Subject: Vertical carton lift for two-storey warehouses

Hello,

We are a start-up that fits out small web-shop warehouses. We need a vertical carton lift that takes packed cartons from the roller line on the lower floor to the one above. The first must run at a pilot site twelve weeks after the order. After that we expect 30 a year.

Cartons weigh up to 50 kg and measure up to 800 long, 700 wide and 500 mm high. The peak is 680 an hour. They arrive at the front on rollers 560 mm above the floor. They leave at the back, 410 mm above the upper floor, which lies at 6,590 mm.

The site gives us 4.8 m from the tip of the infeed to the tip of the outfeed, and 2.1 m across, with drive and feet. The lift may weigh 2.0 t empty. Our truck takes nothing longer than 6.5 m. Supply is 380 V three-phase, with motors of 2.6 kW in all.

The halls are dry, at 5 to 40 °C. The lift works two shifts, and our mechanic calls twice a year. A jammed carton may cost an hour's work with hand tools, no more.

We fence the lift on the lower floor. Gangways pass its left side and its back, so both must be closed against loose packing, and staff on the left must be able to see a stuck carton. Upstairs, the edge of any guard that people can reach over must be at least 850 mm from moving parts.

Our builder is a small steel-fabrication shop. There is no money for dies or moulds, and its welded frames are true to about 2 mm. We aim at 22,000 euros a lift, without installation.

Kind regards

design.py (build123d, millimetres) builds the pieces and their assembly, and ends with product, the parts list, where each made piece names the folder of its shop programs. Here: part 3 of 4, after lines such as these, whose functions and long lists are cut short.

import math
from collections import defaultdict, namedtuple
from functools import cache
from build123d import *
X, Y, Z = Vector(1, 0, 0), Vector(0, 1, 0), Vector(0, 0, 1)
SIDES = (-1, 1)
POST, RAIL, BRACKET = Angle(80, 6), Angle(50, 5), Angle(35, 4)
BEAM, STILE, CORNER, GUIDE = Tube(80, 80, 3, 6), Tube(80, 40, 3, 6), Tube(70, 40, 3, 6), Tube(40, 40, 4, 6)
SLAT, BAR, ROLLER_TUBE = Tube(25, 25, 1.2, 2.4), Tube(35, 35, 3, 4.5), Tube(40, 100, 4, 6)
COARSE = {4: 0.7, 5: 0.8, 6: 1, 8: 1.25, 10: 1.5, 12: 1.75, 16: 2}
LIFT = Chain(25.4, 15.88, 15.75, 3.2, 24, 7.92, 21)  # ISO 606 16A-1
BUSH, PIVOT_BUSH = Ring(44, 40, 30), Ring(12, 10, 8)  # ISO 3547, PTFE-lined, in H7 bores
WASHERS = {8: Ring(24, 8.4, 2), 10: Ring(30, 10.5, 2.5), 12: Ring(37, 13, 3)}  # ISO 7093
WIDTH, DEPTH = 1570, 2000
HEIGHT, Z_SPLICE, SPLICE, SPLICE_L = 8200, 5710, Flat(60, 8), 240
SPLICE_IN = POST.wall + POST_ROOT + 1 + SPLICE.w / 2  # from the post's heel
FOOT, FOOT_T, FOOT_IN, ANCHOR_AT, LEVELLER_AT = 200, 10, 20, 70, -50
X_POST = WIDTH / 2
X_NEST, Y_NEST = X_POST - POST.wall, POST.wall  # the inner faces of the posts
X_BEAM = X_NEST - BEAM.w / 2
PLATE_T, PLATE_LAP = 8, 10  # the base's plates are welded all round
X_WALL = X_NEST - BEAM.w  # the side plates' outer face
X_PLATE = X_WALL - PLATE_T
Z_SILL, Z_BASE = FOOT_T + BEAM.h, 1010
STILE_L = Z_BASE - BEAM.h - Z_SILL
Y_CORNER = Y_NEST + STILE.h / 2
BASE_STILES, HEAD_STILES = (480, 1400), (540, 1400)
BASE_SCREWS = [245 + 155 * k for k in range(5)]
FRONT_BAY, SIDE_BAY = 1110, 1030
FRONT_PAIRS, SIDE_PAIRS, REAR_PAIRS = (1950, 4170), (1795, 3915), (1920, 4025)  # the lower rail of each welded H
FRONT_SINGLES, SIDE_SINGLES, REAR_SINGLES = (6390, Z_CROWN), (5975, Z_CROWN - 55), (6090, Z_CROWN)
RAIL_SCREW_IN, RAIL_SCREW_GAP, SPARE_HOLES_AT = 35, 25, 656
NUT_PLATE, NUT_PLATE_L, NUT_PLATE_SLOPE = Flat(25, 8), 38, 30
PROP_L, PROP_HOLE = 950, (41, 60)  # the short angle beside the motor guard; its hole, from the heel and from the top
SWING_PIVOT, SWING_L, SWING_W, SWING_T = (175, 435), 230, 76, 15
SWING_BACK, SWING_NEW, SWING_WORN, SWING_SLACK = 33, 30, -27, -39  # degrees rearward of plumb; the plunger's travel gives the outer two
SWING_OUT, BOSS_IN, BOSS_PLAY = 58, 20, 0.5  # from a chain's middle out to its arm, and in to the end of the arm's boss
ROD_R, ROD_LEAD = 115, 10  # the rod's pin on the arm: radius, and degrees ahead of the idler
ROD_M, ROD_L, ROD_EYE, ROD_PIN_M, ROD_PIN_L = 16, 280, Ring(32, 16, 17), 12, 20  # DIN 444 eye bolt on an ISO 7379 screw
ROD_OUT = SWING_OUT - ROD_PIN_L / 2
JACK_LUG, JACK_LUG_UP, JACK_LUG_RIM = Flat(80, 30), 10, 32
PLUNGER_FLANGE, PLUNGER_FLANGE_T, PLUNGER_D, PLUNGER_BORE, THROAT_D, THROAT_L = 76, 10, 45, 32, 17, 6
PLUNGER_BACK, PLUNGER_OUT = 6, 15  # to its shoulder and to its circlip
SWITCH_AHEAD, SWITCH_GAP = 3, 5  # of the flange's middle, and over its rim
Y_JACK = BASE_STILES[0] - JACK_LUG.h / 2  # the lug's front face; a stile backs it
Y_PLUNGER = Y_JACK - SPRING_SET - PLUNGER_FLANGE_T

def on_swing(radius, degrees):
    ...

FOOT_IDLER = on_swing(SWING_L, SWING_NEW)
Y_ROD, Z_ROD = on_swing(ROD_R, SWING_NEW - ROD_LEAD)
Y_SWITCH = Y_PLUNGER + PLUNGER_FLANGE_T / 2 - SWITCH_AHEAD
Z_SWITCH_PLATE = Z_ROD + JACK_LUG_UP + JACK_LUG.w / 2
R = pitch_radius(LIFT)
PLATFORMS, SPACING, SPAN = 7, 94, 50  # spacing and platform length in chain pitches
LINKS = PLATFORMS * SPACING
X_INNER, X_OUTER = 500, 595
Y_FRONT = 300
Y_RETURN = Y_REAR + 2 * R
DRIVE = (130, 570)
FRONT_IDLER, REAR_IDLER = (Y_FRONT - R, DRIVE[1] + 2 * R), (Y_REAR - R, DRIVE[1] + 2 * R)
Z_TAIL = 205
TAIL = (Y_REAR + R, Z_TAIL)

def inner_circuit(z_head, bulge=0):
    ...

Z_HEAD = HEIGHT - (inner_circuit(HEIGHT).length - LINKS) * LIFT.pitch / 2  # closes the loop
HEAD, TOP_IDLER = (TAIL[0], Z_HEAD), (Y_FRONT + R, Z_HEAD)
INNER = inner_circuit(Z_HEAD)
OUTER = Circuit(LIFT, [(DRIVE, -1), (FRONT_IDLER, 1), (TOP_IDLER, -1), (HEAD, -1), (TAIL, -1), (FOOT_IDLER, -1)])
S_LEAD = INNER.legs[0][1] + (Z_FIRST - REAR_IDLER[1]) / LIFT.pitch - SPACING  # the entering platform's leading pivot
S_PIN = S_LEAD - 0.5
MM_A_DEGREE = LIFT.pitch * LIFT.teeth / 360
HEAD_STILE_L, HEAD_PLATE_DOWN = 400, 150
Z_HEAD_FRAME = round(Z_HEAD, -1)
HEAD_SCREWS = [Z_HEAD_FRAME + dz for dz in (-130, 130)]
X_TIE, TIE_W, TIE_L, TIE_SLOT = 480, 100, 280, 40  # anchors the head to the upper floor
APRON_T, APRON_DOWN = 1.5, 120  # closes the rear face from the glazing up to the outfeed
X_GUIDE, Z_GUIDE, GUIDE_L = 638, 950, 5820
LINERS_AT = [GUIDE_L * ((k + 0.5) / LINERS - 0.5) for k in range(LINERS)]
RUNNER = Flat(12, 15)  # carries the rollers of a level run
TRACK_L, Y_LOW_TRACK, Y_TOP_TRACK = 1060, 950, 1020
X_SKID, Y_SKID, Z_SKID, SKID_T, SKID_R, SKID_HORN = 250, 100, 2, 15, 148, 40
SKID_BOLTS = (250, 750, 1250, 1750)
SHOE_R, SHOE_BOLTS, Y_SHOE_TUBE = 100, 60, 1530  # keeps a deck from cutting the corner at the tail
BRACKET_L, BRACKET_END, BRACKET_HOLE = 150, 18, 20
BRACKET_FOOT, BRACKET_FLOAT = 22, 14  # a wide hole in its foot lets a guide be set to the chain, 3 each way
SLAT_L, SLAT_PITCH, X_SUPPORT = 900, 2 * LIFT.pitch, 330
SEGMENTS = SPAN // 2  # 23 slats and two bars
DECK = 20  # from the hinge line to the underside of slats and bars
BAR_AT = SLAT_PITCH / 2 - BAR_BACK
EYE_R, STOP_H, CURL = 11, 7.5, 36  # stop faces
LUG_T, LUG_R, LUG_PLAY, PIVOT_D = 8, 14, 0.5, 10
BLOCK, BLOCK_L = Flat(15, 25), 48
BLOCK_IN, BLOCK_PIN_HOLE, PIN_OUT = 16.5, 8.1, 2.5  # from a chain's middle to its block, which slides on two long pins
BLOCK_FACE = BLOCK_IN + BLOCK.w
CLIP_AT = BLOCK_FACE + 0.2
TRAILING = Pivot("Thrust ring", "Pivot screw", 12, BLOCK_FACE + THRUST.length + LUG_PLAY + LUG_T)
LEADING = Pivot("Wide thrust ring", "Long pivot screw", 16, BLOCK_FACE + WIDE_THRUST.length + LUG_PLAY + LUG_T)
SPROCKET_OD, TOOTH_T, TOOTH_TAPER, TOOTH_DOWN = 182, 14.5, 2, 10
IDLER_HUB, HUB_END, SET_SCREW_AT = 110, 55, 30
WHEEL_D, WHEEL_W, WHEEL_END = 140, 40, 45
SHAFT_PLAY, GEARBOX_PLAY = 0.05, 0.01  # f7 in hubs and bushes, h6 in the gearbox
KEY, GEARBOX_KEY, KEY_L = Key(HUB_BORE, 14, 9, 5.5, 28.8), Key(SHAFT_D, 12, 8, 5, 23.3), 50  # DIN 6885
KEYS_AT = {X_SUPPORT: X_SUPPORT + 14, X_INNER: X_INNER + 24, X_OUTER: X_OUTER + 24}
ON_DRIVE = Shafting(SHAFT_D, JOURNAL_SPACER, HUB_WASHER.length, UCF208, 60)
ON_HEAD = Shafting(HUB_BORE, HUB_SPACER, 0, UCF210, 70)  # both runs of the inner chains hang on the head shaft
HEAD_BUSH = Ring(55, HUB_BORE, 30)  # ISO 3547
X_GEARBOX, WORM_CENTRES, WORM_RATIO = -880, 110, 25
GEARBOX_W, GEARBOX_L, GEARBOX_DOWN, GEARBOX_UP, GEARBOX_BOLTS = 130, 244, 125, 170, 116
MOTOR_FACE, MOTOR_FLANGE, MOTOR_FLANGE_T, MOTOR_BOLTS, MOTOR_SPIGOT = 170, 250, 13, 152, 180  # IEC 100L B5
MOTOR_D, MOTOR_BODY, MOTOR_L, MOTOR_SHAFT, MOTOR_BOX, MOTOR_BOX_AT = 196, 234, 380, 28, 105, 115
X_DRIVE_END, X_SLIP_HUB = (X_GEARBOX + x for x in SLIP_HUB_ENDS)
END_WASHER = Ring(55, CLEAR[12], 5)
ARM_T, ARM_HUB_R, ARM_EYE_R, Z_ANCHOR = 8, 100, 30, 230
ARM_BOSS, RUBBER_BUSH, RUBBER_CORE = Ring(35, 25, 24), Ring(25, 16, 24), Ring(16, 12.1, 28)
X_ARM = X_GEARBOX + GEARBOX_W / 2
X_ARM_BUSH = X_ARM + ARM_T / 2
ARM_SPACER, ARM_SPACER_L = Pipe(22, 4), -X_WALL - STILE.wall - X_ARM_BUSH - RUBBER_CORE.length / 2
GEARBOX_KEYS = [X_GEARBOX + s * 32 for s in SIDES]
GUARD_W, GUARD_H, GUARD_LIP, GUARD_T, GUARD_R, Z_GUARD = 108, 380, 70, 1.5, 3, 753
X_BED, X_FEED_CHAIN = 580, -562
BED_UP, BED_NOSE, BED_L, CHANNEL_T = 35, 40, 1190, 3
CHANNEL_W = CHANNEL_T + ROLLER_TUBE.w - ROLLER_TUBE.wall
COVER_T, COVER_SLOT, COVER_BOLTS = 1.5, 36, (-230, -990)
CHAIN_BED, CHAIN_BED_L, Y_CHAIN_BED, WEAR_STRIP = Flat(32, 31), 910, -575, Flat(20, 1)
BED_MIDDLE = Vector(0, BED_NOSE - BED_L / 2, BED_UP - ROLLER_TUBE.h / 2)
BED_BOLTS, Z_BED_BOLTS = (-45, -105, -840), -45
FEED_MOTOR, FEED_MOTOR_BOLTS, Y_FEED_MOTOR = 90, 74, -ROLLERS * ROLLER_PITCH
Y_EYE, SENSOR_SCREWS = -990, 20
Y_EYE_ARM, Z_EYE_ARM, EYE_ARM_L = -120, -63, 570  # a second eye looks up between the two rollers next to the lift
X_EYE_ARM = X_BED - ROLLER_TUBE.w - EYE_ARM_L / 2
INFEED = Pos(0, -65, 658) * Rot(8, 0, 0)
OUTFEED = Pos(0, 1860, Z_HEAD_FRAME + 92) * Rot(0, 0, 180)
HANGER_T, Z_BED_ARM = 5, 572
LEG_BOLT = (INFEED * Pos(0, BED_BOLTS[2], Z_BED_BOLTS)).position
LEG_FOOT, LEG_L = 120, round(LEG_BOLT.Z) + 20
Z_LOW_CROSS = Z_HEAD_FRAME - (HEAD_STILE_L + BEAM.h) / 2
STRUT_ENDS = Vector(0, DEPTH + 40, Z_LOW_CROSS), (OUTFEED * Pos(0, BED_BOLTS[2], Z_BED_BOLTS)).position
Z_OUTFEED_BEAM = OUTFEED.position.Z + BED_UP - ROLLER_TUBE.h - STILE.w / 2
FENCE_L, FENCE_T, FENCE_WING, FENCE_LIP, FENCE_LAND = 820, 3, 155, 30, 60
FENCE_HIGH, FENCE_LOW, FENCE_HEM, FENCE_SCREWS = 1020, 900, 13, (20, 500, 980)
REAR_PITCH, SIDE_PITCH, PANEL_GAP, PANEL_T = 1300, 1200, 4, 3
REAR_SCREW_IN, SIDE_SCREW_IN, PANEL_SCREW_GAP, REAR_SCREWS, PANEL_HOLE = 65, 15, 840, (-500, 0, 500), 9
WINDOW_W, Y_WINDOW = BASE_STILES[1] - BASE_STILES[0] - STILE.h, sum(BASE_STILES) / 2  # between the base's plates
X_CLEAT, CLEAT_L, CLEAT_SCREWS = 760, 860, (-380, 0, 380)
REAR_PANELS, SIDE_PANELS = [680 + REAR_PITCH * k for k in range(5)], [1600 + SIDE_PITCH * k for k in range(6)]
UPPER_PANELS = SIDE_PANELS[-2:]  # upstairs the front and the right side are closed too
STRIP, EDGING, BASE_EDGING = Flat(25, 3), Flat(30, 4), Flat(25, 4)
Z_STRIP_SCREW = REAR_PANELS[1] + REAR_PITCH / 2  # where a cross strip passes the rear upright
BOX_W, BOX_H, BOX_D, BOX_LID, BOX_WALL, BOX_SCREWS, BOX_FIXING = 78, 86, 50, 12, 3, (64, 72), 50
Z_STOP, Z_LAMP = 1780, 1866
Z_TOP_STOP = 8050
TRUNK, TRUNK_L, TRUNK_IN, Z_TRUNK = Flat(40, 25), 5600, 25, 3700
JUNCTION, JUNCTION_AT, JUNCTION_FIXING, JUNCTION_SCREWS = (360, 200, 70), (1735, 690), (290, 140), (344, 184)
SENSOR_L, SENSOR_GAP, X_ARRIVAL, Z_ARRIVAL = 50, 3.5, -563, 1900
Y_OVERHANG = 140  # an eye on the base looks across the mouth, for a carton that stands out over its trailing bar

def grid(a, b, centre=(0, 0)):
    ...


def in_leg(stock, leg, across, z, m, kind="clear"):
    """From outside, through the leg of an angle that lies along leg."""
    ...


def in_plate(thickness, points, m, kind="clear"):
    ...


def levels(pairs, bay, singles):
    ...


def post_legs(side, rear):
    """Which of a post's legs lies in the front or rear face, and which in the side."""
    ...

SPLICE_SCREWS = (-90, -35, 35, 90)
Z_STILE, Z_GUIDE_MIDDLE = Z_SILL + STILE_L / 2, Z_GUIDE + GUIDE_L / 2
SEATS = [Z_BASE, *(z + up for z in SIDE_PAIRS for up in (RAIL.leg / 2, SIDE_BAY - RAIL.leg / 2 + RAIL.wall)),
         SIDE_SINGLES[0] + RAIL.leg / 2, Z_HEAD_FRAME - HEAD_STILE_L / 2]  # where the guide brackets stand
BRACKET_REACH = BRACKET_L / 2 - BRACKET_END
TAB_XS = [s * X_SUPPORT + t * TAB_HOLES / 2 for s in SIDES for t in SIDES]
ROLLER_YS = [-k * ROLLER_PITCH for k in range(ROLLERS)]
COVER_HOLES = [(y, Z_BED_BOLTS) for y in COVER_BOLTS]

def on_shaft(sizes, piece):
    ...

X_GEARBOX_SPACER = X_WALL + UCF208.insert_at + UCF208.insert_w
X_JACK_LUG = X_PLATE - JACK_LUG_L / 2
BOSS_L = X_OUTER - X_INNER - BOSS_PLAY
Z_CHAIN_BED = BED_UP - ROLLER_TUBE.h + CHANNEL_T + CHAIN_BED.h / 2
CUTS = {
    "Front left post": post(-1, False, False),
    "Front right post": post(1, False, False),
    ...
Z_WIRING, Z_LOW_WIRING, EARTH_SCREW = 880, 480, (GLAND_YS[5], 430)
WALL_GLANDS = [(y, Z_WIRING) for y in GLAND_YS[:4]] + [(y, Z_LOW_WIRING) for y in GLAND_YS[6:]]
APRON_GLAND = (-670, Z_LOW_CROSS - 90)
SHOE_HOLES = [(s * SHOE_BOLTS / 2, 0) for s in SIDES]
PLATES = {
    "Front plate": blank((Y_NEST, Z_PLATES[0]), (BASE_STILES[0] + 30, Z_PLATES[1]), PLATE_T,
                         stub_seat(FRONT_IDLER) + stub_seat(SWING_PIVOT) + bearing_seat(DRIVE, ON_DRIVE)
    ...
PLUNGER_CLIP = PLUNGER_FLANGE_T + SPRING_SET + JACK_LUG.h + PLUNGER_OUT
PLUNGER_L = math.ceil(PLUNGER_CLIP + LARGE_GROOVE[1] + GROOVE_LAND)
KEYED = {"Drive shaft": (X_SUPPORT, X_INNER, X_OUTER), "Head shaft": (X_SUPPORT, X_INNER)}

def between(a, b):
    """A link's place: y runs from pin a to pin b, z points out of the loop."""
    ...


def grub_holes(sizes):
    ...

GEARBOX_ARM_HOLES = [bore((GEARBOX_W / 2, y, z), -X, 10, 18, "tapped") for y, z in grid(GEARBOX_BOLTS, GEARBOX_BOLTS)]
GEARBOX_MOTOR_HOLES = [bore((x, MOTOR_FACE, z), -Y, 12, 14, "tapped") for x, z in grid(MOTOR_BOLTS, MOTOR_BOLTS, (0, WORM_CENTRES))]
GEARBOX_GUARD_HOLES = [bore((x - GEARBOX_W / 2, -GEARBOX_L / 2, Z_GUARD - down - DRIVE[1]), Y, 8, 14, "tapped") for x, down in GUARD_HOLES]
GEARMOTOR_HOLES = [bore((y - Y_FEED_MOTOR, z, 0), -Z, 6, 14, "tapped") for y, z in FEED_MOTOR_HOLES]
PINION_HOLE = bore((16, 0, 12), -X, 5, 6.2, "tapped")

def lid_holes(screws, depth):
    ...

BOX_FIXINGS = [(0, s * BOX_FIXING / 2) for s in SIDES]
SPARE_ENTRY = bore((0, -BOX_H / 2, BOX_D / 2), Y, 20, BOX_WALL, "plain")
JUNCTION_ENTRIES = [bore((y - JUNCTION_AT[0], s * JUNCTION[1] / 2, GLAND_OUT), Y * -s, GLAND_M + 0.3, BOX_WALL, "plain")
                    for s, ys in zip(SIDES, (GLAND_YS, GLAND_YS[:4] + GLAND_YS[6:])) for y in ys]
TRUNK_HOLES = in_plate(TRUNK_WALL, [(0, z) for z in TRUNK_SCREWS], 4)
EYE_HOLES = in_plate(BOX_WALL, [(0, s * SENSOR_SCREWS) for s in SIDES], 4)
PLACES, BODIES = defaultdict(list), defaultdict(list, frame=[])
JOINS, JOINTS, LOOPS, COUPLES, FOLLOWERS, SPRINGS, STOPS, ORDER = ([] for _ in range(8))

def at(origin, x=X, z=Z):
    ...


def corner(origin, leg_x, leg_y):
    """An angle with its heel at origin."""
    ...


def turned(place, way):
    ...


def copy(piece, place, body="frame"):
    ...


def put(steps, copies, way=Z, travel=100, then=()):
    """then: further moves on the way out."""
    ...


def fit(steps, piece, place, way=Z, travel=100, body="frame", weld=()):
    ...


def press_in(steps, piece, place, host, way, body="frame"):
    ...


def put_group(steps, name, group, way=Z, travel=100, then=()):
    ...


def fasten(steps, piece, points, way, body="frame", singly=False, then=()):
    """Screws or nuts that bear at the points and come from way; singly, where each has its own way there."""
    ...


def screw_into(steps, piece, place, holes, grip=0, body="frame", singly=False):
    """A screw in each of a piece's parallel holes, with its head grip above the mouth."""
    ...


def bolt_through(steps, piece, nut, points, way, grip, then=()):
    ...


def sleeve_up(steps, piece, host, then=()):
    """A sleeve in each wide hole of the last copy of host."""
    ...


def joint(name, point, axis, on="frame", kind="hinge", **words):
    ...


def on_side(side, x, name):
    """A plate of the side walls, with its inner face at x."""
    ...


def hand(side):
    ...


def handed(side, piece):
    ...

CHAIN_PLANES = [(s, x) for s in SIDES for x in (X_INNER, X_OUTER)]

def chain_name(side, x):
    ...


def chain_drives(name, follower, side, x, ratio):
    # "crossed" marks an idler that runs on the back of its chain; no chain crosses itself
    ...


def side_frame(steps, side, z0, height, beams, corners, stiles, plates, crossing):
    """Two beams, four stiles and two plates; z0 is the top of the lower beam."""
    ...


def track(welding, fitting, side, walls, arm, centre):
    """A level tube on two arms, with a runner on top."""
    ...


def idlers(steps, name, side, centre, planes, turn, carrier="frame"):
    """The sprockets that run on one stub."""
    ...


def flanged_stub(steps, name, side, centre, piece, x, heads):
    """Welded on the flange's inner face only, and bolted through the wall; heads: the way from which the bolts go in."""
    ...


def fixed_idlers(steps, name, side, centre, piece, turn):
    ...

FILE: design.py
def slack_switch(side, x):
    return Pos(side * (x + ROD_OUT), Y_SWITCH, Z_ROD + PLUNGER_FLANGE / 2 + SWITCH_GAP)


def swing_arm(steps, name, side, x):
    unit, out = [], X * side
    along = (Vector(0, *FOOT_IDLER) - Vector(0, *SWING_PIVOT)).normalized()
    arm = fit(unit, "Swing arm", at((side * (x + SWING_OUT) - (side < 0) * SWING_T, *SWING_PIVOT), along, X), body=name)
    fit(unit, "Arm stub", at((side * x, *FOOT_IDLER), Y, out), -out, body=name, weld=[arm])
    middle = at((side * (x - BOSS_IN + BOSS_L / 2), *SWING_PIVOT), Y, out)
    boss = fit(unit, "Swing boss", middle, -out, body=name, weld=[arm])
    for end in SIDES:
        press_in(unit, "Bush", middle * Pos(0, 0, (end * (BOSS_L - BUSH.length - 2) - BUSH.length) / 2), boss, out * end, name)
    put_group(steps, name, unit, -out, 250)
    joint(name, middle.position, -X, range=[SWING_NEW - SWING_BACK, SWING_NEW - SWING_SLACK], holds_by="load")  # its chain holds it back
    idlers(steps, "foot", side, FOOT_IDLER, [x], 1, name)


def take_up(steps, side, x, lug):
    """The spring pushes plunger, nut, rod and arm forward against the chain, and the switch watches the plunger's flange."""
    name = chain_name(side, x) + " take-up"
    rod, nut, slide = (f"{name} {word}" for word in ("rod", "nut", "plunger"))
    face, pin = (at((side * (x + ROD_OUT), y, Z_ROD), X, Y) for y in (Y_PLUNGER, Y_ROD))
    switch = slack_switch(side, x)
    fit(steps, "Inductive switch", switch, Z, 60)
    for z, way in ((Z_SWITCH_PLATE + HANGER_T, Z), (Z_SWITCH_PLATE, -Z)):
        fit(steps, "Switch nut", at((switch.position.X, Y_SWITCH, z), X, way), way, 50)
    press_in(steps, "Bush", face * Pos(0, 0, Y_JACK - Y_PLUNGER), lug, Y)
    spring = fit(steps, "Inner take-up spring" if x == X_INNER else "Take-up spring", face * Pos(0, 0, PLUNGER_FLANGE_T), -Z)
    plunger = fit(steps, "Plunger", face, -Y, PLUNGER_L, slide)
    clip = fit(steps, "Large circlip", face * at(Z * PLUNGER_CLIP, X, -Z), Y, body=slide)
    swing_arm(steps, name, side, x)
    lock = fit(steps, "Lock nut M16", face * Rot(180, 0, 0), X * -side, body=nut)
    bolt = fit(steps, "Eye bolt", pin, -Y, ROD_L, rod)
    fasten(steps, "Rod screw", [pin.position - X * side * ROD_PIN_L / 2], X * -side, name)
    wound = Y_ROD - on_swing(ROD_R, SWING_WORN - ROD_LEAD)[0]
    joint(rod, pin.position, X, name)
    joint(nut, face.position, Y, rod, "screw", pitch=COARSE[ROD_M], range=[0, round(wound / COARSE[ROD_M]) * 360],
          after={name: SWING_NEW - SWING_SLACK}, holds_by=[lock, bolt])
    joint(slide, face.position, -Y, kind="slide", range=[-PLUNGER_BACK, PLUNGER_OUT])
    LOOPS.append({"between": [rod, slide], "type": "slot", "at": face.position + Y * THROAT_L / 2, "axis": X, "along": Y})
    FOLLOWERS.append({"joint": slide, "between": [plunger, lock], "toward": 1})
    SPRINGS.append({"copy": spring, "from": ["frame", face.position + Y * (Y_JACK - Y_PLUNGER)], "to": [slide, face.position + Y * PLUNGER_FLANGE_T]})
    STOPS.extend({"joint": slide, "at": end, "between": [piece, lug]} for end, piece in ((-PLUNGER_BACK, plunger), (PLUNGER_OUT, clip)))


def take_ups(welding, steps, side, wall):
    seat = at((side * X_JACK_LUG, BASE_STILES[0], Z_ROD + JACK_LUG_UP), Z, X * side)
    lug = fit(welding, "Jack lug", seat, X * -side, weld=[wall])
    fit(welding, "Switch plate", at(Z * (Z_SWITCH_PLATE + (side < 0) * HANGER_T), X * side, Z * side) * Pos(PLATES["Switch plate"].middle),
        X * -side, weld=[lug])
    flanged_stub(steps, "pivot", side, SWING_PIVOT, "Pivot stub", X_INNER, X * -side)
    for x in (X_OUTER, X_INNER):
        take_up(steps, side, x, lug)
    fit(steps, "Large circlip", at((side * (X_INNER - BOSS_IN - BOSS_PLAY), *SWING_PIVOT), Y, X * side), X * -side)


def skid(welding, steps, side, crossing, tube):
    """The returning slats pass round the tail between the skid outside them and the shoe inside."""
    x = side * X_SKID + SKID_T / 2
    fit(welding, "Skid angle", corner((x, DEPTH / 2, FOOT_T), Z, X), -Z, weld=crossing)
    fit(welding, "Shoe arm", at((x, *TAIL), Y, X) * Pos(PLATES["Shoe arm"].middle), Y, weld=[tube])
    put(steps, [copy("Skid", at((x - SKID_T, 0, 0), Y, X))], Z, 60, [Y * DEPTH])
    bolts = [(x - SKID_T, y, FOOT_T + BRACKET_HOLE) for y in SKID_BOLTS]
    bolt_through(steps, "Bolt M8x30", "Lock nut M8", bolts, -X, SKID_T + BRACKET.wall, [Z * 2 * Z_BASE])
    fit(steps, "Tail shoe", at((x - SKID_T, *TAIL), Y, X), Z, Z_BASE)
    bolts = [(x - SKID_T, TAIL[0] + y, Z_TAIL) for y, _ in SHOE_HOLES]
    bolt_through(steps, "Bolt M8x35", "Lock nut M8", bolts, -X, SKID_T + PLATE_T, [Z * 2 * Z_BASE])


def shaft_place(centre):
    return at((0, *centre), X, INNER.gap_way(centre, S_PIN))


def key_place(centre, x, key):
    return shaft_place(centre) * Pos(x, 0, key.d / 2 - key.deep)


def hub_spacer(piece, side, x, centre, body):
    """It reaches outward from x."""
    return copy(piece, at((side * (x + CUTS[piece].length / 2), *centre), Y, X), body)


def hub_stack(steps, piece, side, centre, body):
    """One side's wheel, sprockets and the spacers between them, from the middle outward."""
    up, stack = INNER.gap_way(centre, S_PIN), []
    wheel, inner, outer = (at((side * x, *centre), up, X * side) for x in KEYS_AT)
    row = [copy("Support wheel", wheel, body), hub_spacer("Wheel spacer", side, X_SUPPORT + WHEEL_END, centre, body),
           copy("Keyed sprocket", inner, body), hub_spacer("Sprocket spacer", side, X_INNER + HUB_END, centre, body)]
    for name in row:
        put(stack, [name], X * side)
    if X_OUTER in KEYED[piece]:
        row.append(fit(stack, "Keyed sprocket", outer, X * side, body=body))
    else:
        unit, loose = [], chain_name(side, X_OUTER) + " head idler"
        sprocket = fit(unit, "Loose sprocket", outer, body=loose)
        for z, way in ((1 - TOOTH_T / 2, -side), (HUB_END - 1 - HEAD_BUSH.length, side)):
            press_in(unit, "Head bush", outer * Pos(0, 0, z), sprocket, X * way, loose)
        put_group(stack, loose, unit, X * side)
        joint(loose, outer.position, -X)
        chain_drives(loose, sprocket, side, X_OUTER, 1)
    put_group(steps, f"{hand(side)} hubs of the {piece.lower()}", stack, X * -side, X_INNER)
    return row


def cross_shaft(steps, piece, centre, sizes, body):
    """The bare shaft is fed in from the left through the hubs. These are slid inward to let each key in, and back against their spacers."""
    up = INNER.gap_way(centre, S_PIN)
    way_out = [up * 8, Z * -150, Y * -400] * (centre == DRIVE)
    joint(body, (0, *centre), -X)
    rows = [hub_stack(steps, piece, s, centre, body) for s in SIDES]
    fit(steps, piece, shaft_place(centre), -X, 1800, body)
    for s, row in zip(SIDES, rows):
        if sizes.washer_t:
            fit(steps, "Hub washer", at((s * (X_OUTER + HUB_END), *centre), Y, X * s), X * s, 320, body)
        put(steps, [hub_spacer(on_shaft(sizes, "Bearing spacer"), s, X_OUTER + HUB_END + sizes.washer_t, centre, body)], X * s, 320)
        for k, x in list(enumerate(KEYED[piece]))[::-1]:
            put(steps, [copy("Key", key_place(centre, s * KEYS_AT[x], KEY), body)], up, 30, way_out)
            steps[-1]["aside"] = {name: X * -s * (KEY_L + 12) for name in row[:2 * k + 1]}
    seats = [at((s * x, *centre), up, X * s) for s in SIDES for x in KEYED[piece]]
    tips = [(seat * Pos(KEY.d / 2 - KEY.deep + KEY.h, 0, SET_SCREW_AT)).position for seat in seats]
    fasten(steps, "Set screw M8x16", [tip + up * 16 for tip in tips], up, body, True, way_out)
    for s in SIDES:
        place, unit = at((s * X_WALL, *centre), Y, X * s), sizes.bearing
        insert = place * Pos(0, 0, unit.insert_at)
        put(steps, [copy(on_shaft(sizes, "Flange bearing housing"), place), copy(on_shaft(sizes, "Flange bearing insert"), insert, body)], X * s, 320)
        for hole in grub_holes(sizes):
            screw_into(steps, f"Set screw M{unit.grub}x{unit.grub}", insert, [hole], unit.grub - (unit.rim - sizes.d + SHAFT_PLAY) / 2, body)
        bolt_through(steps, "Bolt M14x45", "Lock nut M14", [(s * (X_WALL + unit.t), y, z) for y, z in grid(unit.bolts, unit.bolts, centre)],
                     X * s, unit.t + PLATE_T)
    return [row[2] for row in rows]

RUNNER_DROP = LIFT.roller / 2 + 0.3 + RUNNER.h + GUIDE.w / 2  # from a level chain down to its track's middle


def build_base():
    welding, fitting, sills, beams, rear_walls = [], [], [], [], []
    z_cross, y_cross = FOOT_T + STILE.h / 2, Y_NEST + STILE.w / 2
    front = fit(welding, "Cross tube", at((0, y_cross, z_cross), Y, X))
    for s in SIDES:
        stiles = zip(("Anchor stile" if s < 0 else "Base stile", "Base stile"), BASE_STILES)
        sill, beam, walls = side_frame(welding, s, Z_SILL, STILE_L, ("Beam", handed(s, "seat beam")), [handed(t, "base corner") for t in (s, -s)],
                                       stiles, ("Front plate", handed(s, "rear plate")), [front])
        sleeve_up(fitting, "Long sleeve", handed(s, "seat beam"))
        sills.append(sill)
        beams.append(beam)
        for rear in (False, True):
            fit(welding, "Foot", post_place(s, rear, 0) * Pos(FOOT_IN, FOOT_IN), -Z, weld=[sill])
        track(welding, fitting, s, walls, "Long track arm", (X_INNER, Y_LOW_TRACK, DRIVE[1] + R - RUNNER_DROP))
        heel = (s * (X_PLATE - CUTS["Infeed arm"].length / 2), Y_NEST + 2 * RAIL.wall, Z_BED_ARM - RAIL.leg)
        arm = fit(welding, "Infeed arm", corner(heel, Z, -Y), X * -s, weld=walls[:1])
        fit(welding, "Infeed hanger", INFEED * on_side(s, X_BED, "Infeed hanger"), X * -s, weld=[arm])
        fixed_idlers(fitting, "front", s, FRONT_IDLER, "Short stub", -1)
        fixed_idlers(fitting, "rear", s, REAR_IDLER, "Long stub", -1)
        fixed_idlers(fitting, "tail", s, TAIL, "Twin stub", 1)
        take_ups(welding, fitting, s, walls[0])
        rear_walls.append(walls[1])
    for end, host in zip(SIDES, (sills[0], beams[0])):
        fit(welding, "Panel cleat", corner((EDGING.h / 2 - X_CLEAT, Y_WINDOW, Z_STILE + end * (STILE_L - EDGING.w) / 2), Z, -X), -X, weld=[host])
    rear = fit(welding, "Cross tube", at((0, DEPTH - y_cross, z_cross), Y, X), Y, 200, weld=sills)
    tube = fit(welding, "Shoe tube", at((0, Y_SHOE_TUBE, Z_TAIL), Y, X), Y, 600, weld=rear_walls)
    for s in SIDES:
        skid(welding, fitting, s, [front, rear], tube)
    fit(welding, "Rear beam", at((0, DEPTH - Y_CORNER, Z_BASE + STILE.w / 2), Z, X), weld=beams)
    put_group(ORDER, "base section", welding)
    ORDER.extend(fitting)
    cross_shaft(ORDER, "Drive shaft", DRIVE, ON_DRIVE, "lift")


def build_head():
    welding, fitting, lows, tops, rear_walls = [], [], [], [], []
    front = fit(welding, "Cross tube", at((0, Y_CORNER, Z_LOW_CROSS), Z, X))
    for s in SIDES:
        low, top, walls = side_frame(welding, s, SEATS[-1], HEAD_STILE_L, (handed(s, "seat beam"), "Beam"), ["Head corner"] * 2,
                                     [("Head stile", y) for y in HEAD_STILES], ("Front head plate", "Rear head plate"), [front])
        sleeve_up(fitting, "Long sleeve", handed(s, "seat beam"), [X * s * 300])
        lows.append(low)
        tops.append(top)
        rear_walls.append(walls[1])
        track(welding, fitting, s, walls, "Top track arm", (X_OUTER, Y_TOP_TRACK, Z_HEAD + R - RUNNER_DROP))
        fixed_idlers(fitting, "top", s, TOP_IDLER, "Short stub", 1)
    fit(welding, "Cross tube", at((0, Y_CORNER, 2 * Z_HEAD_FRAME - Z_LOW_CROSS), Z, X), -Y, weld=tops)
    rear = fit(welding, "Cross tube", at((0, DEPTH - Y_CORNER, Z_LOW_CROSS), Z, X), Y, weld=lows)
    beam = fit(welding, "Outfeed beam", at((0, DEPTH - Y_CORNER, Z_OUTFEED_BEAM), Z, X), Y, weld=rear_walls)
    y_apron = DEPTH - Y_NEST - STILE.h
    fit(welding, "Apron", at(Y * y_apron, X, -Y) * Pos(PLATES["Apron"].middle), -Z, 400, weld=[rear, beam])
    entry = Vector(APRON_GLAND[0], y_apron, APRON_GLAND[1])
    fasten(fitting, "Cable gland", [entry], Y)
    fasten(fitting, "Gland nut", [entry - Y * APRON_T], -Y)
    for s in SIDES:
        fit(welding, "Outfeed cleat", OUTFEED * on_side(s, X_BED, "Outfeed cleat"), weld=[beam])
        fit(welding, "Strut lug", on_side(s, X_BED - HANGER_T, "Strut lug"), Y, weld=[rear])
        fit(welding, "Floor tie", Pos(s * X_TIE, y_apron + STILE.r, Z_LOW_CROSS - STILE.w / 2 - PLATE_T), -Z, weld=[rear])
    for sprocket, s in zip(cross_shaft(fitting, "Head shaft", HEAD, ON_HEAD, "head shaft"), SIDES):
        chain_drives("head shaft", sprocket, s, X_INNER, 1)
    put_group(ORDER, "head section", welding + fitting, Z, HEIGHT - Z_LOW_CROSS + BEAM.h)


# ---------------------------------------------------------------- posts, rails and guides
CORNERS = [(s, rear) for rear in (False, True) for s in SIDES]
Wall = namedtuple("Wall", "name middle out span rails upright bay pairs singles")
WALLS = [Wall("front", Vector(), -Y, WIDTH, ("Lower front rail", "Upper front rail"), "Front upright", FRONT_BAY, FRONT_PAIRS, FRONT_SINGLES),
         Wall("rear", Y * DEPTH, Y, WIDTH, ("Rear rail",) * 2, "Rear upright", SIDE_BAY, REAR_PAIRS, REAR_SINGLES),
         *(Wall(hand(s), Vector(s * X_POST, DEPTH / 2), X * s, DEPTH, ("Side rail",) * 2, "Side upright", SIDE_BAY, SIDE_PAIRS, SIDE_SINGLES)
           for s in SIDES)]


def post_place(side, rear, z):
    ways = [X * -side, -Y if rear else Y]
    return at((side * X_POST, DEPTH * rear, z), ways[post_legs(side, rear).index(X)])


def post_name(side, rear, word="post"):
    return f"{'Rear' if rear else 'Front'} {hand(side)} {word}"


def bolt_section(heights):
    for y, out in ((0, -Y), (DEPTH, Y)):
        for s in SIDES:
            points = [Vector(s * (X_POST - POST.leg / 2), y, z) for z in heights]
            fasten(ORDER, "Sunk screw M8x20", points, out)
            fasten(ORDER, "Lock nut M8", [p - out * (POST.wall + STILE.wall) for p in points], -out, then=[out * -65, X * s * 400])


def rail_place(wall, z, flange):
    """flange: 1 on top, -1 below."""
    return corner(wall.middle - wall.out * POST.wall + Z * (z + flange * RAIL.leg / 2), Z * -flange, -wall.out)


def screw_rails(steps, wall, heights):
    """Two screws at each end clamp post and rail to a nut plate."""
    along, screws = Z.cross(wall.out), []
    for s in SIDES:
        ends = [wall.middle + along * s * (wall.span / 2 - RAIL_SCREW_IN) + Z * z for z in heights]
        plates = [copy("Nut plate", corner(end - wall.out * (POST.wall + RAIL.wall + NUT_PLATE.h / 2), along, wall.out)) for end in ends]
        put(steps, plates, -wall.out, 600, [along * -s * 600, Z * HEIGHT])
        screws += [end + Z * t * RAIL_SCREW_GAP / 2 for end in ends for t in SIDES]
    fasten(steps, "Sunk screw M8x20", screws, wall.out)


def single_rails(level):
    for wall in WALLS:
        fit(ORDER, wall.rails[0], rail_place(wall, wall.singles[level], 1), -wall.out)
        screw_rails(ORDER, wall, [wall.singles[level]])


def rail_pairs(steps, wall):
    """Two rails and the upright between them are welded into an H; the upright's heel is on the centre line."""
    along = X if wall.span == WIDTH else -Y
    for z in wall.pairs:
        unit, heel = [], wall.middle - wall.out * POST.wall + Z * (z + wall.bay / 2)
        lower = fit(unit, wall.rails[0], rail_place(wall, z, 1))
        upright = fit(unit, wall.upright, corner(heel, -along, -wall.out), weld=[lower])
        fit(unit, wall.rails[1], rail_place(wall, z + wall.bay, -1), weld=[upright])
        put_group(steps, f"{wall.name} rails at {z}", unit, -wall.out)


def end_wall(wall, rear):
    """Two posts and their rails, screwed together on the floor and raised as one."""
    steps = []
    for s in SIDES:
        place, unit = post_place(s, rear, (FOOT_T + Z_SPLICE) / 2), []
        if s < 0 and not rear:
            host = fit(unit, post_name(s, rear), place)
            fit(unit, "Guard post", corner((-X_POST, 0, FOOT_T + PROP_L / 2), Y, -X), -X, weld=[host])
            put_group(steps, "front left post", unit)
        else:
            fit(steps, post_name(s, rear), place)
    rail_pairs(steps, wall)
    screw_rails(steps, wall, levels(wall.pairs, wall.bay, ()))
    put_group(ORDER, wall.name + " wall", steps, wall.out, 300)


def build_tower():
    front, rear, *flanks = WALLS
    end_wall(front, False)
    for wall in flanks:
        rail_pairs(ORDER, wall)
    end_wall(rear, True)
    for wall in flanks:
        screw_rails(ORDER, wall, levels(wall.pairs, wall.bay, ()))
    bolt_section(BASE_SCREWS)
    for s, rear in CORNERS:
        leveller = (post_place(s, rear, FOOT_T) * Pos(FOOT_IN + LEVELLER_AT, FOOT_IN + LEVELLER_AT)).position  # grout follows it
        fasten(ORDER, "Nut M16", [leveller], Z)
        fasten(ORDER, "Bolt M16x50", [leveller + Z * (50 - FOOT_T)], Z)
        seam = post_place(s, rear, Z_SPLICE)
        for leg in (X, Y):
            inward = X + Y - leg
            fit(ORDER, "Splice", seam * corner(leg * SPLICE_IN + inward * (POST.wall + SPLICE.h / 2), leg, inward), Z, SPLICE_L)
        fit(ORDER, post_name(s, rear, "top post"), post_place(s, rear, (Z_SPLICE + HEIGHT) / 2), Z, SPLICE_L)
        for leg in (X, Y):
            screw_into(ORDER, "Sunk screw M8x16", seam, [in_leg(POST, leg, POST.leg / 2, dz, 8) for dz in SPLICE_SCREWS])
    single_rails(0)
    build_head()
    bolt_section(HEAD_SCREWS)
    single_rails(1)


def build_guides():
    for s in SIDES:
        for y in (Y_FRONT, Y_RETURN):
            unit, inward, down_the_shaft = [], X * -s, [X * -s * 300, Y * (DEPTH / 2 - y), Z * (HEIGHT - Z_GUIDE)]
            for end in SIDES:
                heels = [(s * (X_GUIDE + BRACKET_REACH), y + end * GUIDE.h / 2, z) for z in SEATS]
                put(ORDER, [copy(handed(-s * end, "bracket"), corner(heel, Y * end, Z)) for heel in heels], inward, 50, down_the_shaft)
            for bolt, seats, under, way_out in (("Bolt M8x25", SEATS[1:-1], RAIL.wall, down_the_shaft),
                                                ("Bolt M8x100", (SEATS[0], SEATS[-1]), BEAM.h, [inward * -400])):
                feet = [Vector(s * (X_GUIDE + 2 * BRACKET_REACH), y + end * (GUIDE.h / 2 + BRACKET_FOOT), z) for z in seats for end in SIDES]
                fasten(ORDER, "Washer M8", [foot + Z * BRACKET.wall for foot in feet], Z, then=way_out)
                fasten(ORDER, bolt, [foot + Z * (BRACKET.wall + WASHERS[8].length) for foot in feet], Z, then=way_out)
                fasten(ORDER, "Lock nut M8", [foot - Z * under for foot in feet], -Z, then=way_out)
            fit(unit, "Guide", at((s * X_GUIDE, y, Z_GUIDE_MIDDLE), inward))
            sleeve_up(unit, "Short sleeve", "Guide")
            for z in LINERS_AT:
                liner = at((s * (X_GUIDE - GUIDE.w / 2), y, Z_GUIDE_MIDDLE + z), Y * s)
                fit(unit, "Guide liner", liner, inward)
                screw_into(unit, "Sunk screw M4x10", liner, CUTS["Guide liner"].holes)
            put_group(ORDER, f"{hand(s)} {'lifting' if y == Y_FRONT else 'return'} guide", unit, inward, 50, down_the_shaft)
            points = [(s * X_GUIDE, y - GUIDE.h / 2 - BRACKET.wall, z + BRACKET_HOLE) for z in SEATS]
            bolt_through(ORDER, "Bolt M8x60", "Lock nut M8", points, -Y, GUIDE.h + 2 * BRACKET.wall, down_the_shaft)


# ---------------------------------------------------------------- chains and platforms
def root(f, a, b):
    """Where the smooth function f passes zero, by secants."""
    fa, fb = f(a), f(b)
    while abs(fb) > 1e-4:
        a, fa, b = b, fb, b - fb * (b - a) / (fb - fa)
        fb = f(b)
    return b


def march(circuit, s):
    """The 26 hinge pins of a platform that follows the chain from its trailing pivot at s, and the last one's s."""
    points = [circuit.point(s)]
    for _ in range(SEGMENTS):
        s = root(lambda t: (circuit.point(t) - points[-1]).length - SLAT_PITCH, s + 1.99, s + 2.1)
        points.append(circuit.point(s))
    return points, s


def follow(bulge, s):
    """Slats cut the front curves shorter than the chain does, and stand out by bulge; s counts back from the drive."""
    circuit = inner_circuit(Z_HEAD, bulge)
    points, end = march(circuit, s + LINKS + bulge / LIFT.pitch)
    return points, circuit.point(end + 0.5) - circuit.point(end - 0.5)


LEVEL = (1, 2, 3)  # the platforms on the lifting run; 0 is entering, the others return
CURLING = {0: 1, 6: 19}
DRAWN_BLOCK = (0, -1)  # by this block the inner chain draws the entering platform along the lower runners
STROKE, SHOW_STEPS = 17, 6


def trailing_pivot(k):
    return S_LEAD - SPAN + k * SPACING


@cache
def platform_pose(k, travel=0):
    """Its hinge pins from trailing to leading, and the way the chain runs at the leading pivot."""
    s = trailing_pivot(k) + travel
    if k in LEVEL:
        return [OUTER.point(s) + Y * SLAT_PITCH * i for i in range(SEGMENTS + 1)], Z
    if k:
        return follow(0, s - LINKS)
    return follow(root(lambda bulge: INNER.point(s + SPAN).Y - follow(bulge, s)[0][-1].Y, 0, 5), s)


def bends(k, travel=0):
    """Degrees of curl at each slat hinge, and at the leading blocks."""
    points, onward = platform_pose(k, travel)
    ways = [b - a for a, b in zip(points, points[1:])] + [onward]
    return [math.degrees(math.atan2(b.cross(a).X, a.dot(b))) for a, b in zip(ways, ways[1:])]


def segment_body(k, i):
    return f"platform {k + 1}" + (f" hinge {i}" if i >= CURLING.get(k, SEGMENTS) else "")


def block_body(k, side):
    return f"platform {k + 1} {hand(side)} block"


def build_platform(k, chains, steps):
    points, onward = platform_pose(k)
    places = [between(a, b) for a, b in zip(points, points[1:])]
    run = Z if k in LEVEL else (points[1] - points[0]).normalized()
    ends = {0: ("Trailing", -1, X_OUTER, run), SEGMENTS - 1: ("Leading", 1, X_INNER, onward)}
    links, deck, pivots, flat = [], [], [], defaultdict(lambda: ([], []))
    for i, place in enumerate(places):
        body, up = segment_body(k, i), turned(place, Z)
        word, end, x, way = ends.get(i, ("Support", 0, 0, None))
        # The support chains come riveted, and are laid on the bench whole
        links.append({"put": [copy(word + " link", place * Pos(s * X_SUPPORT, 0, 0), body) for s in SIDES], "in_place": "threaded"})
        piece, stock, screw = (word + " bar", BAR, "Button screw M6x10") if end else ("Slat", SLAT, "Button screw M6x8")
        seat, eye = place * Pos(0, end * BAR_AT, 0), place * Pos(0, end * SLAT_PITCH / 2, 0)
        tube = copy(piece, seat * at((0, 0, DECK + stock.h / 2), Y, X), body)
        slats, screws = flat[tuple(round(v, 5) for v in up)]
        screws += [copy(screw, seat * Pos(tab, 0, DECK + stock.wall), body) for tab in TAB_XS]
        if not end:
            slats.append(tube)
            continue
        bar, (thrust, pivot_screw, shoulder, bar_in) = [{"put": [tube]}], LEADING if end > 0 else TRAILING
        for s in SIDES:
            seat = eye * corner((s * (x - bar_in) + (s - end) * LUG_T / 2, 0, 0), Y * end, Z)
            host = fit(bar, word + " lug", seat, X * s, body=body, weld=[tube])
            if end > 0:
                host = fit(bar, "Pivot slider", seat * at(Z * LUG_T / 2, Y, X), X * s, body=body)
            press_in(bar, "Pivot bush", seat, host, X * s, body)
            carrier = block_body(k, s) if end > 0 and k in CURLING else body
            pin = at(eye.position + X * s * x, X * -s, way)
            chains.append(copy("Attachment link", pin * Rot(90, 0, 0), carrier))
            fit(steps, "Attachment block", pin * Pos(BLOCK_IN + BLOCK.w / 2, 0, 0), X * -s, 20, carrier)
            put(steps, [copy("Pin clip", pin * at((CLIP_AT, 0, t * LIFT.pitch / 2), Y, -X), carrier) for t in SIDES], turned(pin, -Y), 15)
            fit(pivots, thrust, pin * at((BLOCK_FACE, 0, 0), Y, X), turned(pin, -Y), 25, carrier)
            if end > 0:
                fasten(pivots, "Washer M10", [(pin * Pos(bar_in + LUG_PLAY, 0, 0)).position], X * -s, carrier)
            fasten(pivots, pivot_screw, [(pin * Pos(BLOCK_FACE + shoulder, 0, 0)).position], X * -s, carrier)
            pivot = eye.position + X * s * (x - bar_in + LUG_T / 2)
            if end > 0 and (k, s) == DRAWN_BLOCK:
                joint(carrier, pin.position, Y, kind="slide", range=INNER.straight(S_LEAD))
                chain_drives(carrier, chains[-1], s, x, MM_A_DEGREE)
                LOOPS.append({"between": [body, carrier], "type": "slot", "at": pivot, "axis": X, "along": turned(place, Y)})
            elif carrier != body:  # this block too rides on its chain, and its screw floats in the lug's slot
                joint(carrier, pivot, -X, body, range=[-180, 180], limp=True)
            if end < 0 and s < 0:
                joint(body, pin.position, run, kind="slide", range=OUTER.straight(trailing_pivot(k)))
                chain_drives(body, chains[-1], s, x, MM_A_DEGREE)
        put_group(deck, f"{word.lower()} bar {k + 1}", bar, up, 40)
    for up, (slats, screws) in flat.items():
        deck += [{"put": names, "from": up, "travel": 45} for names in (slats, screws) if names]
    for i, curl in enumerate(bends(k)[:-1], 1):
        if segment_body(k, i) != segment_body(k, i - 1):
            joint(segment_body(k, i), points[i], -X, segment_body(k, i - 1), range=[-round(curl, 2), CURL - round(curl, 2)], limp=True)
    way_in = (-Y, DEPTH) if k <= LEVEL[-1] else (Y, 85, [Z * (HEIGHT - points[-1].Z + 50)])
    put_group(steps, f"platform {k + 1}", links + deck, *way_in)
    steps.extend(pivots)


def build_platforms():
    chains = [copy("Inner chain" if x == X_INNER else "Outer chain", Pos(s * x, 0, 0)) for s, x in CHAIN_PLANES]
    ORDER.append({"put": chains, "in_place": "wound"})
    for k in range(PLATFORMS):
        build_platform(k, chains, ORDER)


# ---------------------------------------------------------------- gearmotor
GEARBOX = Pos(X_GEARBOX, *DRIVE)
MOTOR = GEARBOX * at((0, MOTOR_FACE, WORM_CENTRES), X, -Y)


def build_drive():
    unit, arm, eye = [], [], at((X_ARM_BUSH, BASE_STILES[0], Z_ANCHOR), Y, X)
    put(ORDER, [hub_spacer("Gearbox spacer", -1, X_GEARBOX_SPACER, DRIVE, "lift")], -X, 250)
    put(ORDER, [copy("Gearbox key", key_place(DRIVE, x, GEARBOX_KEY), "lift") for x in GEARBOX_KEYS], INNER.gap_way(DRIVE, S_PIN), 20)
    fit(ORDER, "Arm spacer", eye * Pos(0, 0, (RUBBER_CORE.length + ARM_SPACER_L) / 2), -X)
    output = Pos(X_GEARBOX, 0, 0) * shaft_place(DRIVE)
    put(unit, [copy("Gearbox housing", GEARBOX), copy("Worm wheel", output, "lift"), copy("Slip hub", output, "lift"), copy("Worm", MOTOR, "rotor")])
    put(unit, [copy("Motor housing", MOTOR), copy("Motor rotor", MOTOR, "rotor"), copy("Motor brake", MOTOR * at((0, 0, -MOTOR_BODY), X, -Z)),
               copy("Motor cowl", MOTOR * Pos(0, 0, -MOTOR_L))], Y)
    screw_into(unit, "Bolt M12x30", GEARBOX, GEARBOX_MOTOR_HOLES, MOTOR_FLANGE_T, singly=True)
    lever = fit(arm, "Torque arm", at((X_ARM, *DRIVE), Y, X))
    press_in(arm, "Rubber bush", eye, fit(arm, "Arm boss", eye * Pos(0, 0, -ARM_BOSS.length / 2), X, weld=[lever]), X)
    put_group(unit, "torque arm", arm, X, 50)
    screw_into(unit, "Bolt M10x25", GEARBOX, GEARBOX_ARM_HOLES, ARM_T)
    put_group(ORDER, "gearmotor", unit, -X, 250)
    fasten(ORDER, "End washer", [(X_DRIVE_END, *DRIVE)], -X, "lift")
    fasten(ORDER, "Bolt M12x25", [(X_DRIVE_END - END_WASHER.length, *DRIVE)], -X, "lift")
    core_end = eye.position - X * RUBBER_CORE.length / 2
    fasten(ORDER, "Washer M12", [core_end], -X)
    fasten(ORDER, "Bolt M12x160", [core_end - X * WASHERS[12].length], -X)
    fasten(ORDER, "Lock nut M12", [(-X_PLATE, BASE_STILES[0], Z_ANCHOR)], X, then=[X * 5, Y * 450, X * WIDTH])
    fit(ORDER, "Motor guard", Pos(X_GEARBOX - GEARBOX_W / 2, DRIVE[0] - GEARBOX_L / 2 - GUARD_T, Z_GUARD), -Y)
    screw_into(ORDER, "Button screw M8x12", GEARBOX, GEARBOX_GUARD_HOLES, GUARD_T)
    joint("rotor", MOTOR.position, Y)
    COUPLES.append({"follows": "rotor", "drive": "lift", "ratio": WORM_RATIO, "between": ["Worm-1", "Worm wheel-1"], "unit": True})


# ---------------------------------------------------------------- conveyors
END_EYE = Pos(X_BED - ROLLER_TUBE.w / 2, Y_EYE, BED_UP)
NOSE_EYE = at((0, Y_EYE_ARM, Z_EYE_ARM + BRACKET_HOLE), -Z, Y)


def fence_place(side):
    return Pos(side * X_BED, DEPTH, OUTFEED.position.Z)


def build_conveyor(name, bed):
    unit, across = [], turned(bed, X)

    def spot(x, y, z=0):
        return (bed * Pos(x, y, z)).position

    def rail(side, piece, place):
        welding = []
        host = fit(welding, piece, place)
        for end in SIDES:
            seat = bed * at(BED_MIDDLE + Vector(side * (X_BED - ROLLER_TUBE.w / 2), end * BED_L / 2), X, Y * end)
            fit(welding, "Rail end", seat, turned(seat, Z), weld=[host])
        if side > 0:
            fit(welding, "Eye arm", bed * corner((X_EYE_ARM, Y_EYE_ARM, Z_EYE_ARM), Z, -Y), -across, weld=[host])
        put_group(unit, f"{name} {piece.lower()}", welding, across * side, EYE_ARM_L + 30)
        return host

    def bolt_rollers(side, bolt):
        if bed is OUTFEED:
            fit(unit, handed(-side, "outfeed guard"), fence_place(-side), across * side)
        heads = [spot(side * (X_BED + FENCE_T * (bed is OUTFEED and k > 1)), y) for k, y in enumerate(ROLLER_YS)]
        fasten(unit, bolt, heads, across * side)

    channel = rail(-1, "Chain rail", bed * Pos(BED_MIDDLE - X * X_BED))
    strip = fit(unit, "Wear strip", bed * corner((X_FEED_CHAIN, BED_MIDDLE.Y, BED_UP - CHANNEL_T - WEAR_STRIP.h / 2), X, Z), across)
    JOINS.append([strip, channel, "glue"])  # elastic acrylic film, 0.13 thick, on primer
    fit(unit, "Chain bed", bed * corner((CHANNEL_W - X_BED - CHAIN_BED.w / 2 - 0.5, Y_CHAIN_BED, Z_CHAIN_BED), X, Z), across)
    motor, seat = (bed * at((x, Y_FEED_MOTOR, 0), Y, X) for x in (-X_BED, X_FEED_CHAIN))
    put(unit, [copy("Roller gearmotor", motor), copy("Gearmotor shaft", motor, name)], -across)
    screw_into(unit, "Button screw M6x12", motor, GEARMOTOR_HOLES, CHANNEL_T)
    pinion = fit(unit, "Roller pinion", seat, across, body=name)
    screw_into(unit, "Set screw M5x6", seat, [PINION_HOLE], -0.5, name)
    joint(name, seat.position, -X)
    chain = copy("Roller chain", bed * Pos(X_FEED_CHAIN, 0, 0))
    for k, y in enumerate(ROLLER_YS, 1):
        place, body = bed * at((X_FEED_CHAIN, y, 0), Y, X), f"{name} roller {k}"
        put(unit, [copy("Roller", place, body), copy("Roller axle", place)], across)
        joint(body, spot(0, y), -X)
        COUPLES.append({"follows": body, "drive": name, "ratio": 1, "between": [BODIES[body][0], pinion], "belt": chain})
    bolt_rollers(-1, "Bolt M8x20")
    unit.append({"put": [chain], "in_place": "wound"})  # laid round the sprockets and closed by a connecting link
    rail(1, "Roller rail", bed * corner(BED_MIDDLE + X * (X_BED - ROLLER_TUBE.w / 2), X, Z))
    sleeve_up(unit, "Short sleeve", "Roller rail")
    bolt_rollers(1, "Bolt M8x55")
    for eye in (bed * END_EYE, bed * NOSE_EYE):
        fit(unit, "Photo-eye", eye, turned(bed, Z))
        screw_into(unit, "Button screw M4x8", eye, EYE_HOLES)
    put_group(ORDER, name + " conveyor", unit, turned(bed, -Y), 300)
    if bed is OUTFEED:
        wings = [(s * (X_POST - REAR_SCREW_IN), DEPTH + FENCE_T, bed.position.Z + z) for s in SIDES for z in FENCE_SCREWS]
        fasten(ORDER, "Button screw M5x8", wings, Y)
    for s, bolt, wall in ((-1, "Bolt M8x20", CHANNEL_T), (1, "Bolt M8x55", ROLLER_TUBE.w)):
        (infeed_leg if bed is INFEED else outfeed_strut)(round(across.X) * s)
        fasten(ORDER, bolt, [spot(s * (X_BED + HANGER_T), y, Z_BED_BOLTS) for y in BED_BOLTS], across * s, singly=True)
        fasten(ORDER, "Lock nut M8", [spot(s * (X_BED - wall), y, Z_BED_BOLTS) for y in BED_BOLTS], across * -s,
               then=[across * -s * 60, turned(bed, Z) * 300, turned(bed, -Y) * BED_L])
    for y, z in COVER_HOLES:
        fit(ORDER, "Short sleeve", bed * at(((CHANNEL_T + CHANNEL_W) / 2 - X_BED, y, z), Y, X), across)
    fit(ORDER, "Chain cover", bed * at((CHANNEL_W - X_BED, 0, 0), Y, X), turned(bed, Z), 120)
    fit(ORDER, "Cover strip", bed * at((CHANNEL_W + COVER_T - X_BED, 0, 0), Y, X), turned(bed, -Y), BED_L)
    bolt_through(ORDER, "Bolt M8x55", "Lock nut M8", [spot(-X_BED, y, z) for y, z in COVER_HOLES], -across, CHANNEL_W + 2 * COVER_T)


def infeed_leg(side):
    unit = []
    foot = fit(unit, "Leg foot", at((side * (X_BED + LEG_FOOT / 2 - 10), LEG_BOLT.Y, 0), X * side))
    heel = (side * X_BED, LEG_BOLT.Y + RAIL.leg / 2, HANGER_T + LEG_L / 2)
    fit(unit, "Infeed leg", at(heel, -X if side < 0 else -Y), weld=[foot])
    put_group(ORDER, f"{hand(side)} infeed leg", unit, X * side)


def outfeed_strut(side):
    low, high = (end + X * side * X_BED for end in STRUT_ENDS)
    up = X.cross(high - low).normalized()
    fit(ORDER, "Outfeed strut", corner((low + high) / 2 - up * RAIL.leg / 2, up, X * side), X * side)
    bolt_through(ORDER, "Bolt M8x20", "Lock nut M8", [low + X * side * RAIL.wall], X * side, RAIL.wall + HANGER_T)


# ---------------------------------------------------------------- glazing and electrics
def close_window():
    """The left side of the base, between gearmotor and junction box."""
    fit(ORDER, "Base panel", at((-X_CLEAT, Y_WINDOW, Z_STILE), -Y, -X), -X)
    for cleat in PLACES["Panel cleat"]:
        place = cleat * Pos(0, EDGING.h + PANEL_T, 0)
        fit(ORDER, "Base edging", place, -X)
        screw_into(ORDER, "Button screw M5x12", place, CUTS["Base edging"].holes)


def build_glazing():
    for z in REAR_PANELS:
        top = z + REAR_PITCH / 2
        spot = Vector(-RAIL.leg / 2, DEPTH, top)
        if top == Z_STRIP_SCREW:
            fasten(ORDER, "Strip spacer", [spot - Y * POST.wall], Y)
        strips = [fit(ORDER, piece, corner((0, DEPTH - STRIP.h / 2, height), way, Y), Y)
                  for piece, height, way in (("Upright strip", z, X), ("Cross strip", top, Z))]
        if top == Z_STRIP_SCREW:
            fasten(ORDER, "Sunk screw M4x12", [spot], Y)
        for s in SIDES:
            panel = fit(ORDER, "Rear panel", at((0, DEPTH, z), X * s, Y) * Pos(PLATES["Rear panel"].middle), Y)
            JOINS.extend([strip, panel, "glue"] for strip in strips)  # elastic glazing tape
        for s in SIDES:
            place = Pos(s * (X_POST - REAR_SCREW_IN), DEPTH + PANEL_T + EDGING.h / 2, z)
            fit(ORDER, "Rear edging", place, Y)
            screw_into(ORDER, "Button screw M5x12", place, CUTS["Rear edging"].holes)
    front, _, left, right = WALLS
    for wall, piece, heights in ((left, "Side panel", SIDE_PANELS), (right, "Side panel", UPPER_PANELS), (front, "Front panel", UPPER_PANELS)):
        along = Z.cross(wall.out)
        for z in heights:
            middle = wall.middle + Z * z
            fit(ORDER, piece, at(middle, along, wall.out), wall.out)
            for s in SIDES:
                place = at(middle + along * s * (wall.span / 2 - SIDE_SCREW_IN) + wall.out * (PANEL_T + EDGING.h / 2), -along)
                fit(ORDER, "Edging", place, wall.out)
                screw_into(ORDER, "Button screw M5x12", place, CUTS["Edging"].holes)


def button_station(place, stop=None):
    out, unit, face = turned(place, Z), [], place * Pos(0, 0, BOX_D + BOX_LID)
    fasten(ORDER, "Cable gland", [place.position - out * POST.wall], -out, then=[X * 200, out * 200])
    box = fit(ORDER, "Button box", place, out)
    screw_into(ORDER, "Button screw M4x10", place, in_plate(BOX_WALL, BOX_FIXINGS, 4))
    if stop:  # the lamp's box stands on the stop's, which covers its spare entry
        press_in(ORDER, "Blanking plug", place * at(SPARE_ENTRY.at + Y * BOX_WALL, X, -Y), box, -Z)
    fit(unit, "Button lid", place * Pos(0, 0, BOX_D))
    if stop:
        pair = [copy("Stop body", face), copy("Stop head", face, stop)]
        joint(stop, face.position, -out, kind="slide", range=[0, 5], holds_by=pair)
    else:
        pair = [copy("Lamp body", face), copy("Lamp lens", face * Pos(0, 0, 4))]
    put(unit, pair, out)
    fit(unit, "Panel nut", face * at((0, 0, -BOX_WALL), X, -Z), -out)
    put_group(ORDER, (stop or "lamp") + " lid", unit, out)
    screw_into(ORDER, "Button screw M4x20", place, lid_holes(BOX_SCREWS, BOX_D), BOX_LID)


X_BUTTONS = POST.leg / 2 - X_POST
ARRIVAL = at((X_ARRIVAL, Y_RETURN - LUG_R - SENSOR_GAP, Z_ARRIVAL), X, -Y)  # sees each trailing lug pass
OVERHANG_EYE = at((-X_BEAM, Y_OVERHANG, Z_BASE), -X)
JUNCTION_PLACE = at((-X_WALL, *JUNCTION_AT), -Y, -X)

def build_electrics():
    button_station(at((X_BUTTONS, 0, Z_STOP), X, -Y), "lower stop")
    button_station(at((X_BUTTONS, 0, Z_LAMP), X, -Y))
    button_station(at((X_BUTTONS, DEPTH, Z_TOP_STOP), -X, Y), "upper stop")
    holder = at((0, Y_RETURN - GUIDE.h / 2, 0), X, -Y) * Pos(PLATES["Sensor plate"].middle)
    fit(ORDER, "Sensor plate", holder, -Y, 30)
    screw_into(ORDER, "Button screw M4x16", holder, PLATES["Sensor plate"].holes[:2])
    fit(ORDER, "Inductive switch", ARRIVAL, -Y)
    fit(ORDER, "Switch nut", ARRIVAL * Pos(0, 0, GUIDE.h / 2 + PLATE_T - LUG_R - SENSOR_GAP), -Y)
    fit(ORDER, "Photo-eye", OVERHANG_EYE, X)
    fasten(ORDER, "Button screw M4x8", [(OVERHANG_EYE * Pos(hole.at)).position for hole in EYE_HOLES], Z, then=[X * 200, Y * -300])
    earth = at((-X_WALL, *EARTH_SCREW), -Y, -X)  # on a spot left bare of paint
    fit(ORDER, "Earth lug", earth, -X, 150)
    fasten(ORDER, "Button screw M6x10", [earth.position - X], -X, then=[X * -200])
    duct = at((TRUNK_IN - X_POST, DEPTH, Z_TRUNK), -X, Y)
    fit(ORDER, "Trunking", duct, Y)
    screw_into(ORDER, "Button screw M4x8", duct, TRUNK_HOLES)
    fit(ORDER, "Trunking lid", duct * Pos(0, 0, TRUNK.h), Y)
    fasten(ORDER, "Cable gland", [(-X_WALL, *spot) for spot in WALL_GLANDS], -X, then=[X * -400])
    put(ORDER, [copy("Junction box", JUNCTION_PLACE), copy("Terminal row", JUNCTION_PLACE * Pos(0, 0, BOX_WALL))], -X, 150)
    screw_into(ORDER, "Button screw M4x10", JUNCTION_PLACE, in_plate(BOX_WALL, grid(*JUNCTION_FIXING), 4))
    for way in (Y, -Y):
        entries = [hole for hole in JUNCTION_ENTRIES if hole.along == way]
        put(ORDER, [copy("Gland nut", JUNCTION_PLACE * at(hole.at + way * BOX_WALL, X, way)) for hole in entries], -X, 200)
        screw_into(ORDER, "Cable gland", JUNCTION_PLACE, entries)
    fit(ORDER, "Junction lid", JUNCTION_PLACE * Pos(0, 0, JUNCTION[2]), -X)
    screw_into(ORDER, "Button screw M4x20", JUNCTION_PLACE, lid_holes(JUNCTION_SCREWS, JUNCTION[2]), BOX_LID)


def deck_middle(k):
    return OUTER.point(trailing_pivot(k)) + Vector(0, SPAN * LIFT.pitch / 2, DECK + SLAT.h)


def middle_slat(k, aside=0):
    return f"Slat-{k * (SEGMENTS - 2) + SEGMENTS // 2 + aside}"


def load_carton():
    carton = fit(ORDER, "Carton", Pos(deck_middle(LEVEL[-1])), Z, 1800, segment_body(LEVEL[-1], 0))
    JOINS.extend([carton, middle_slat(LEVEL[-1], aside), "rests"] for aside in range(-6, 7))


def cable(d, *corners, finish="grey plastic"):
    """Straight runs between the corners, joined by bends of three diameters' radius."""
    points = [Vector(p) for p in corners]
    ways = [(b - a).normalized() for a, b in zip(points, points[1:])]
    through = [["frame", points[0], ways[0]]]
    for point, a, b in zip(points[1:], ways, ways[1:]):
        through += [["frame", point - a * 3.3 * d, a], ["frame", point + b * 3.3 * d, b]]
    return {"d": d, "finish": finish, "through": through + [["frame", points[-1], ways[-1]]]}
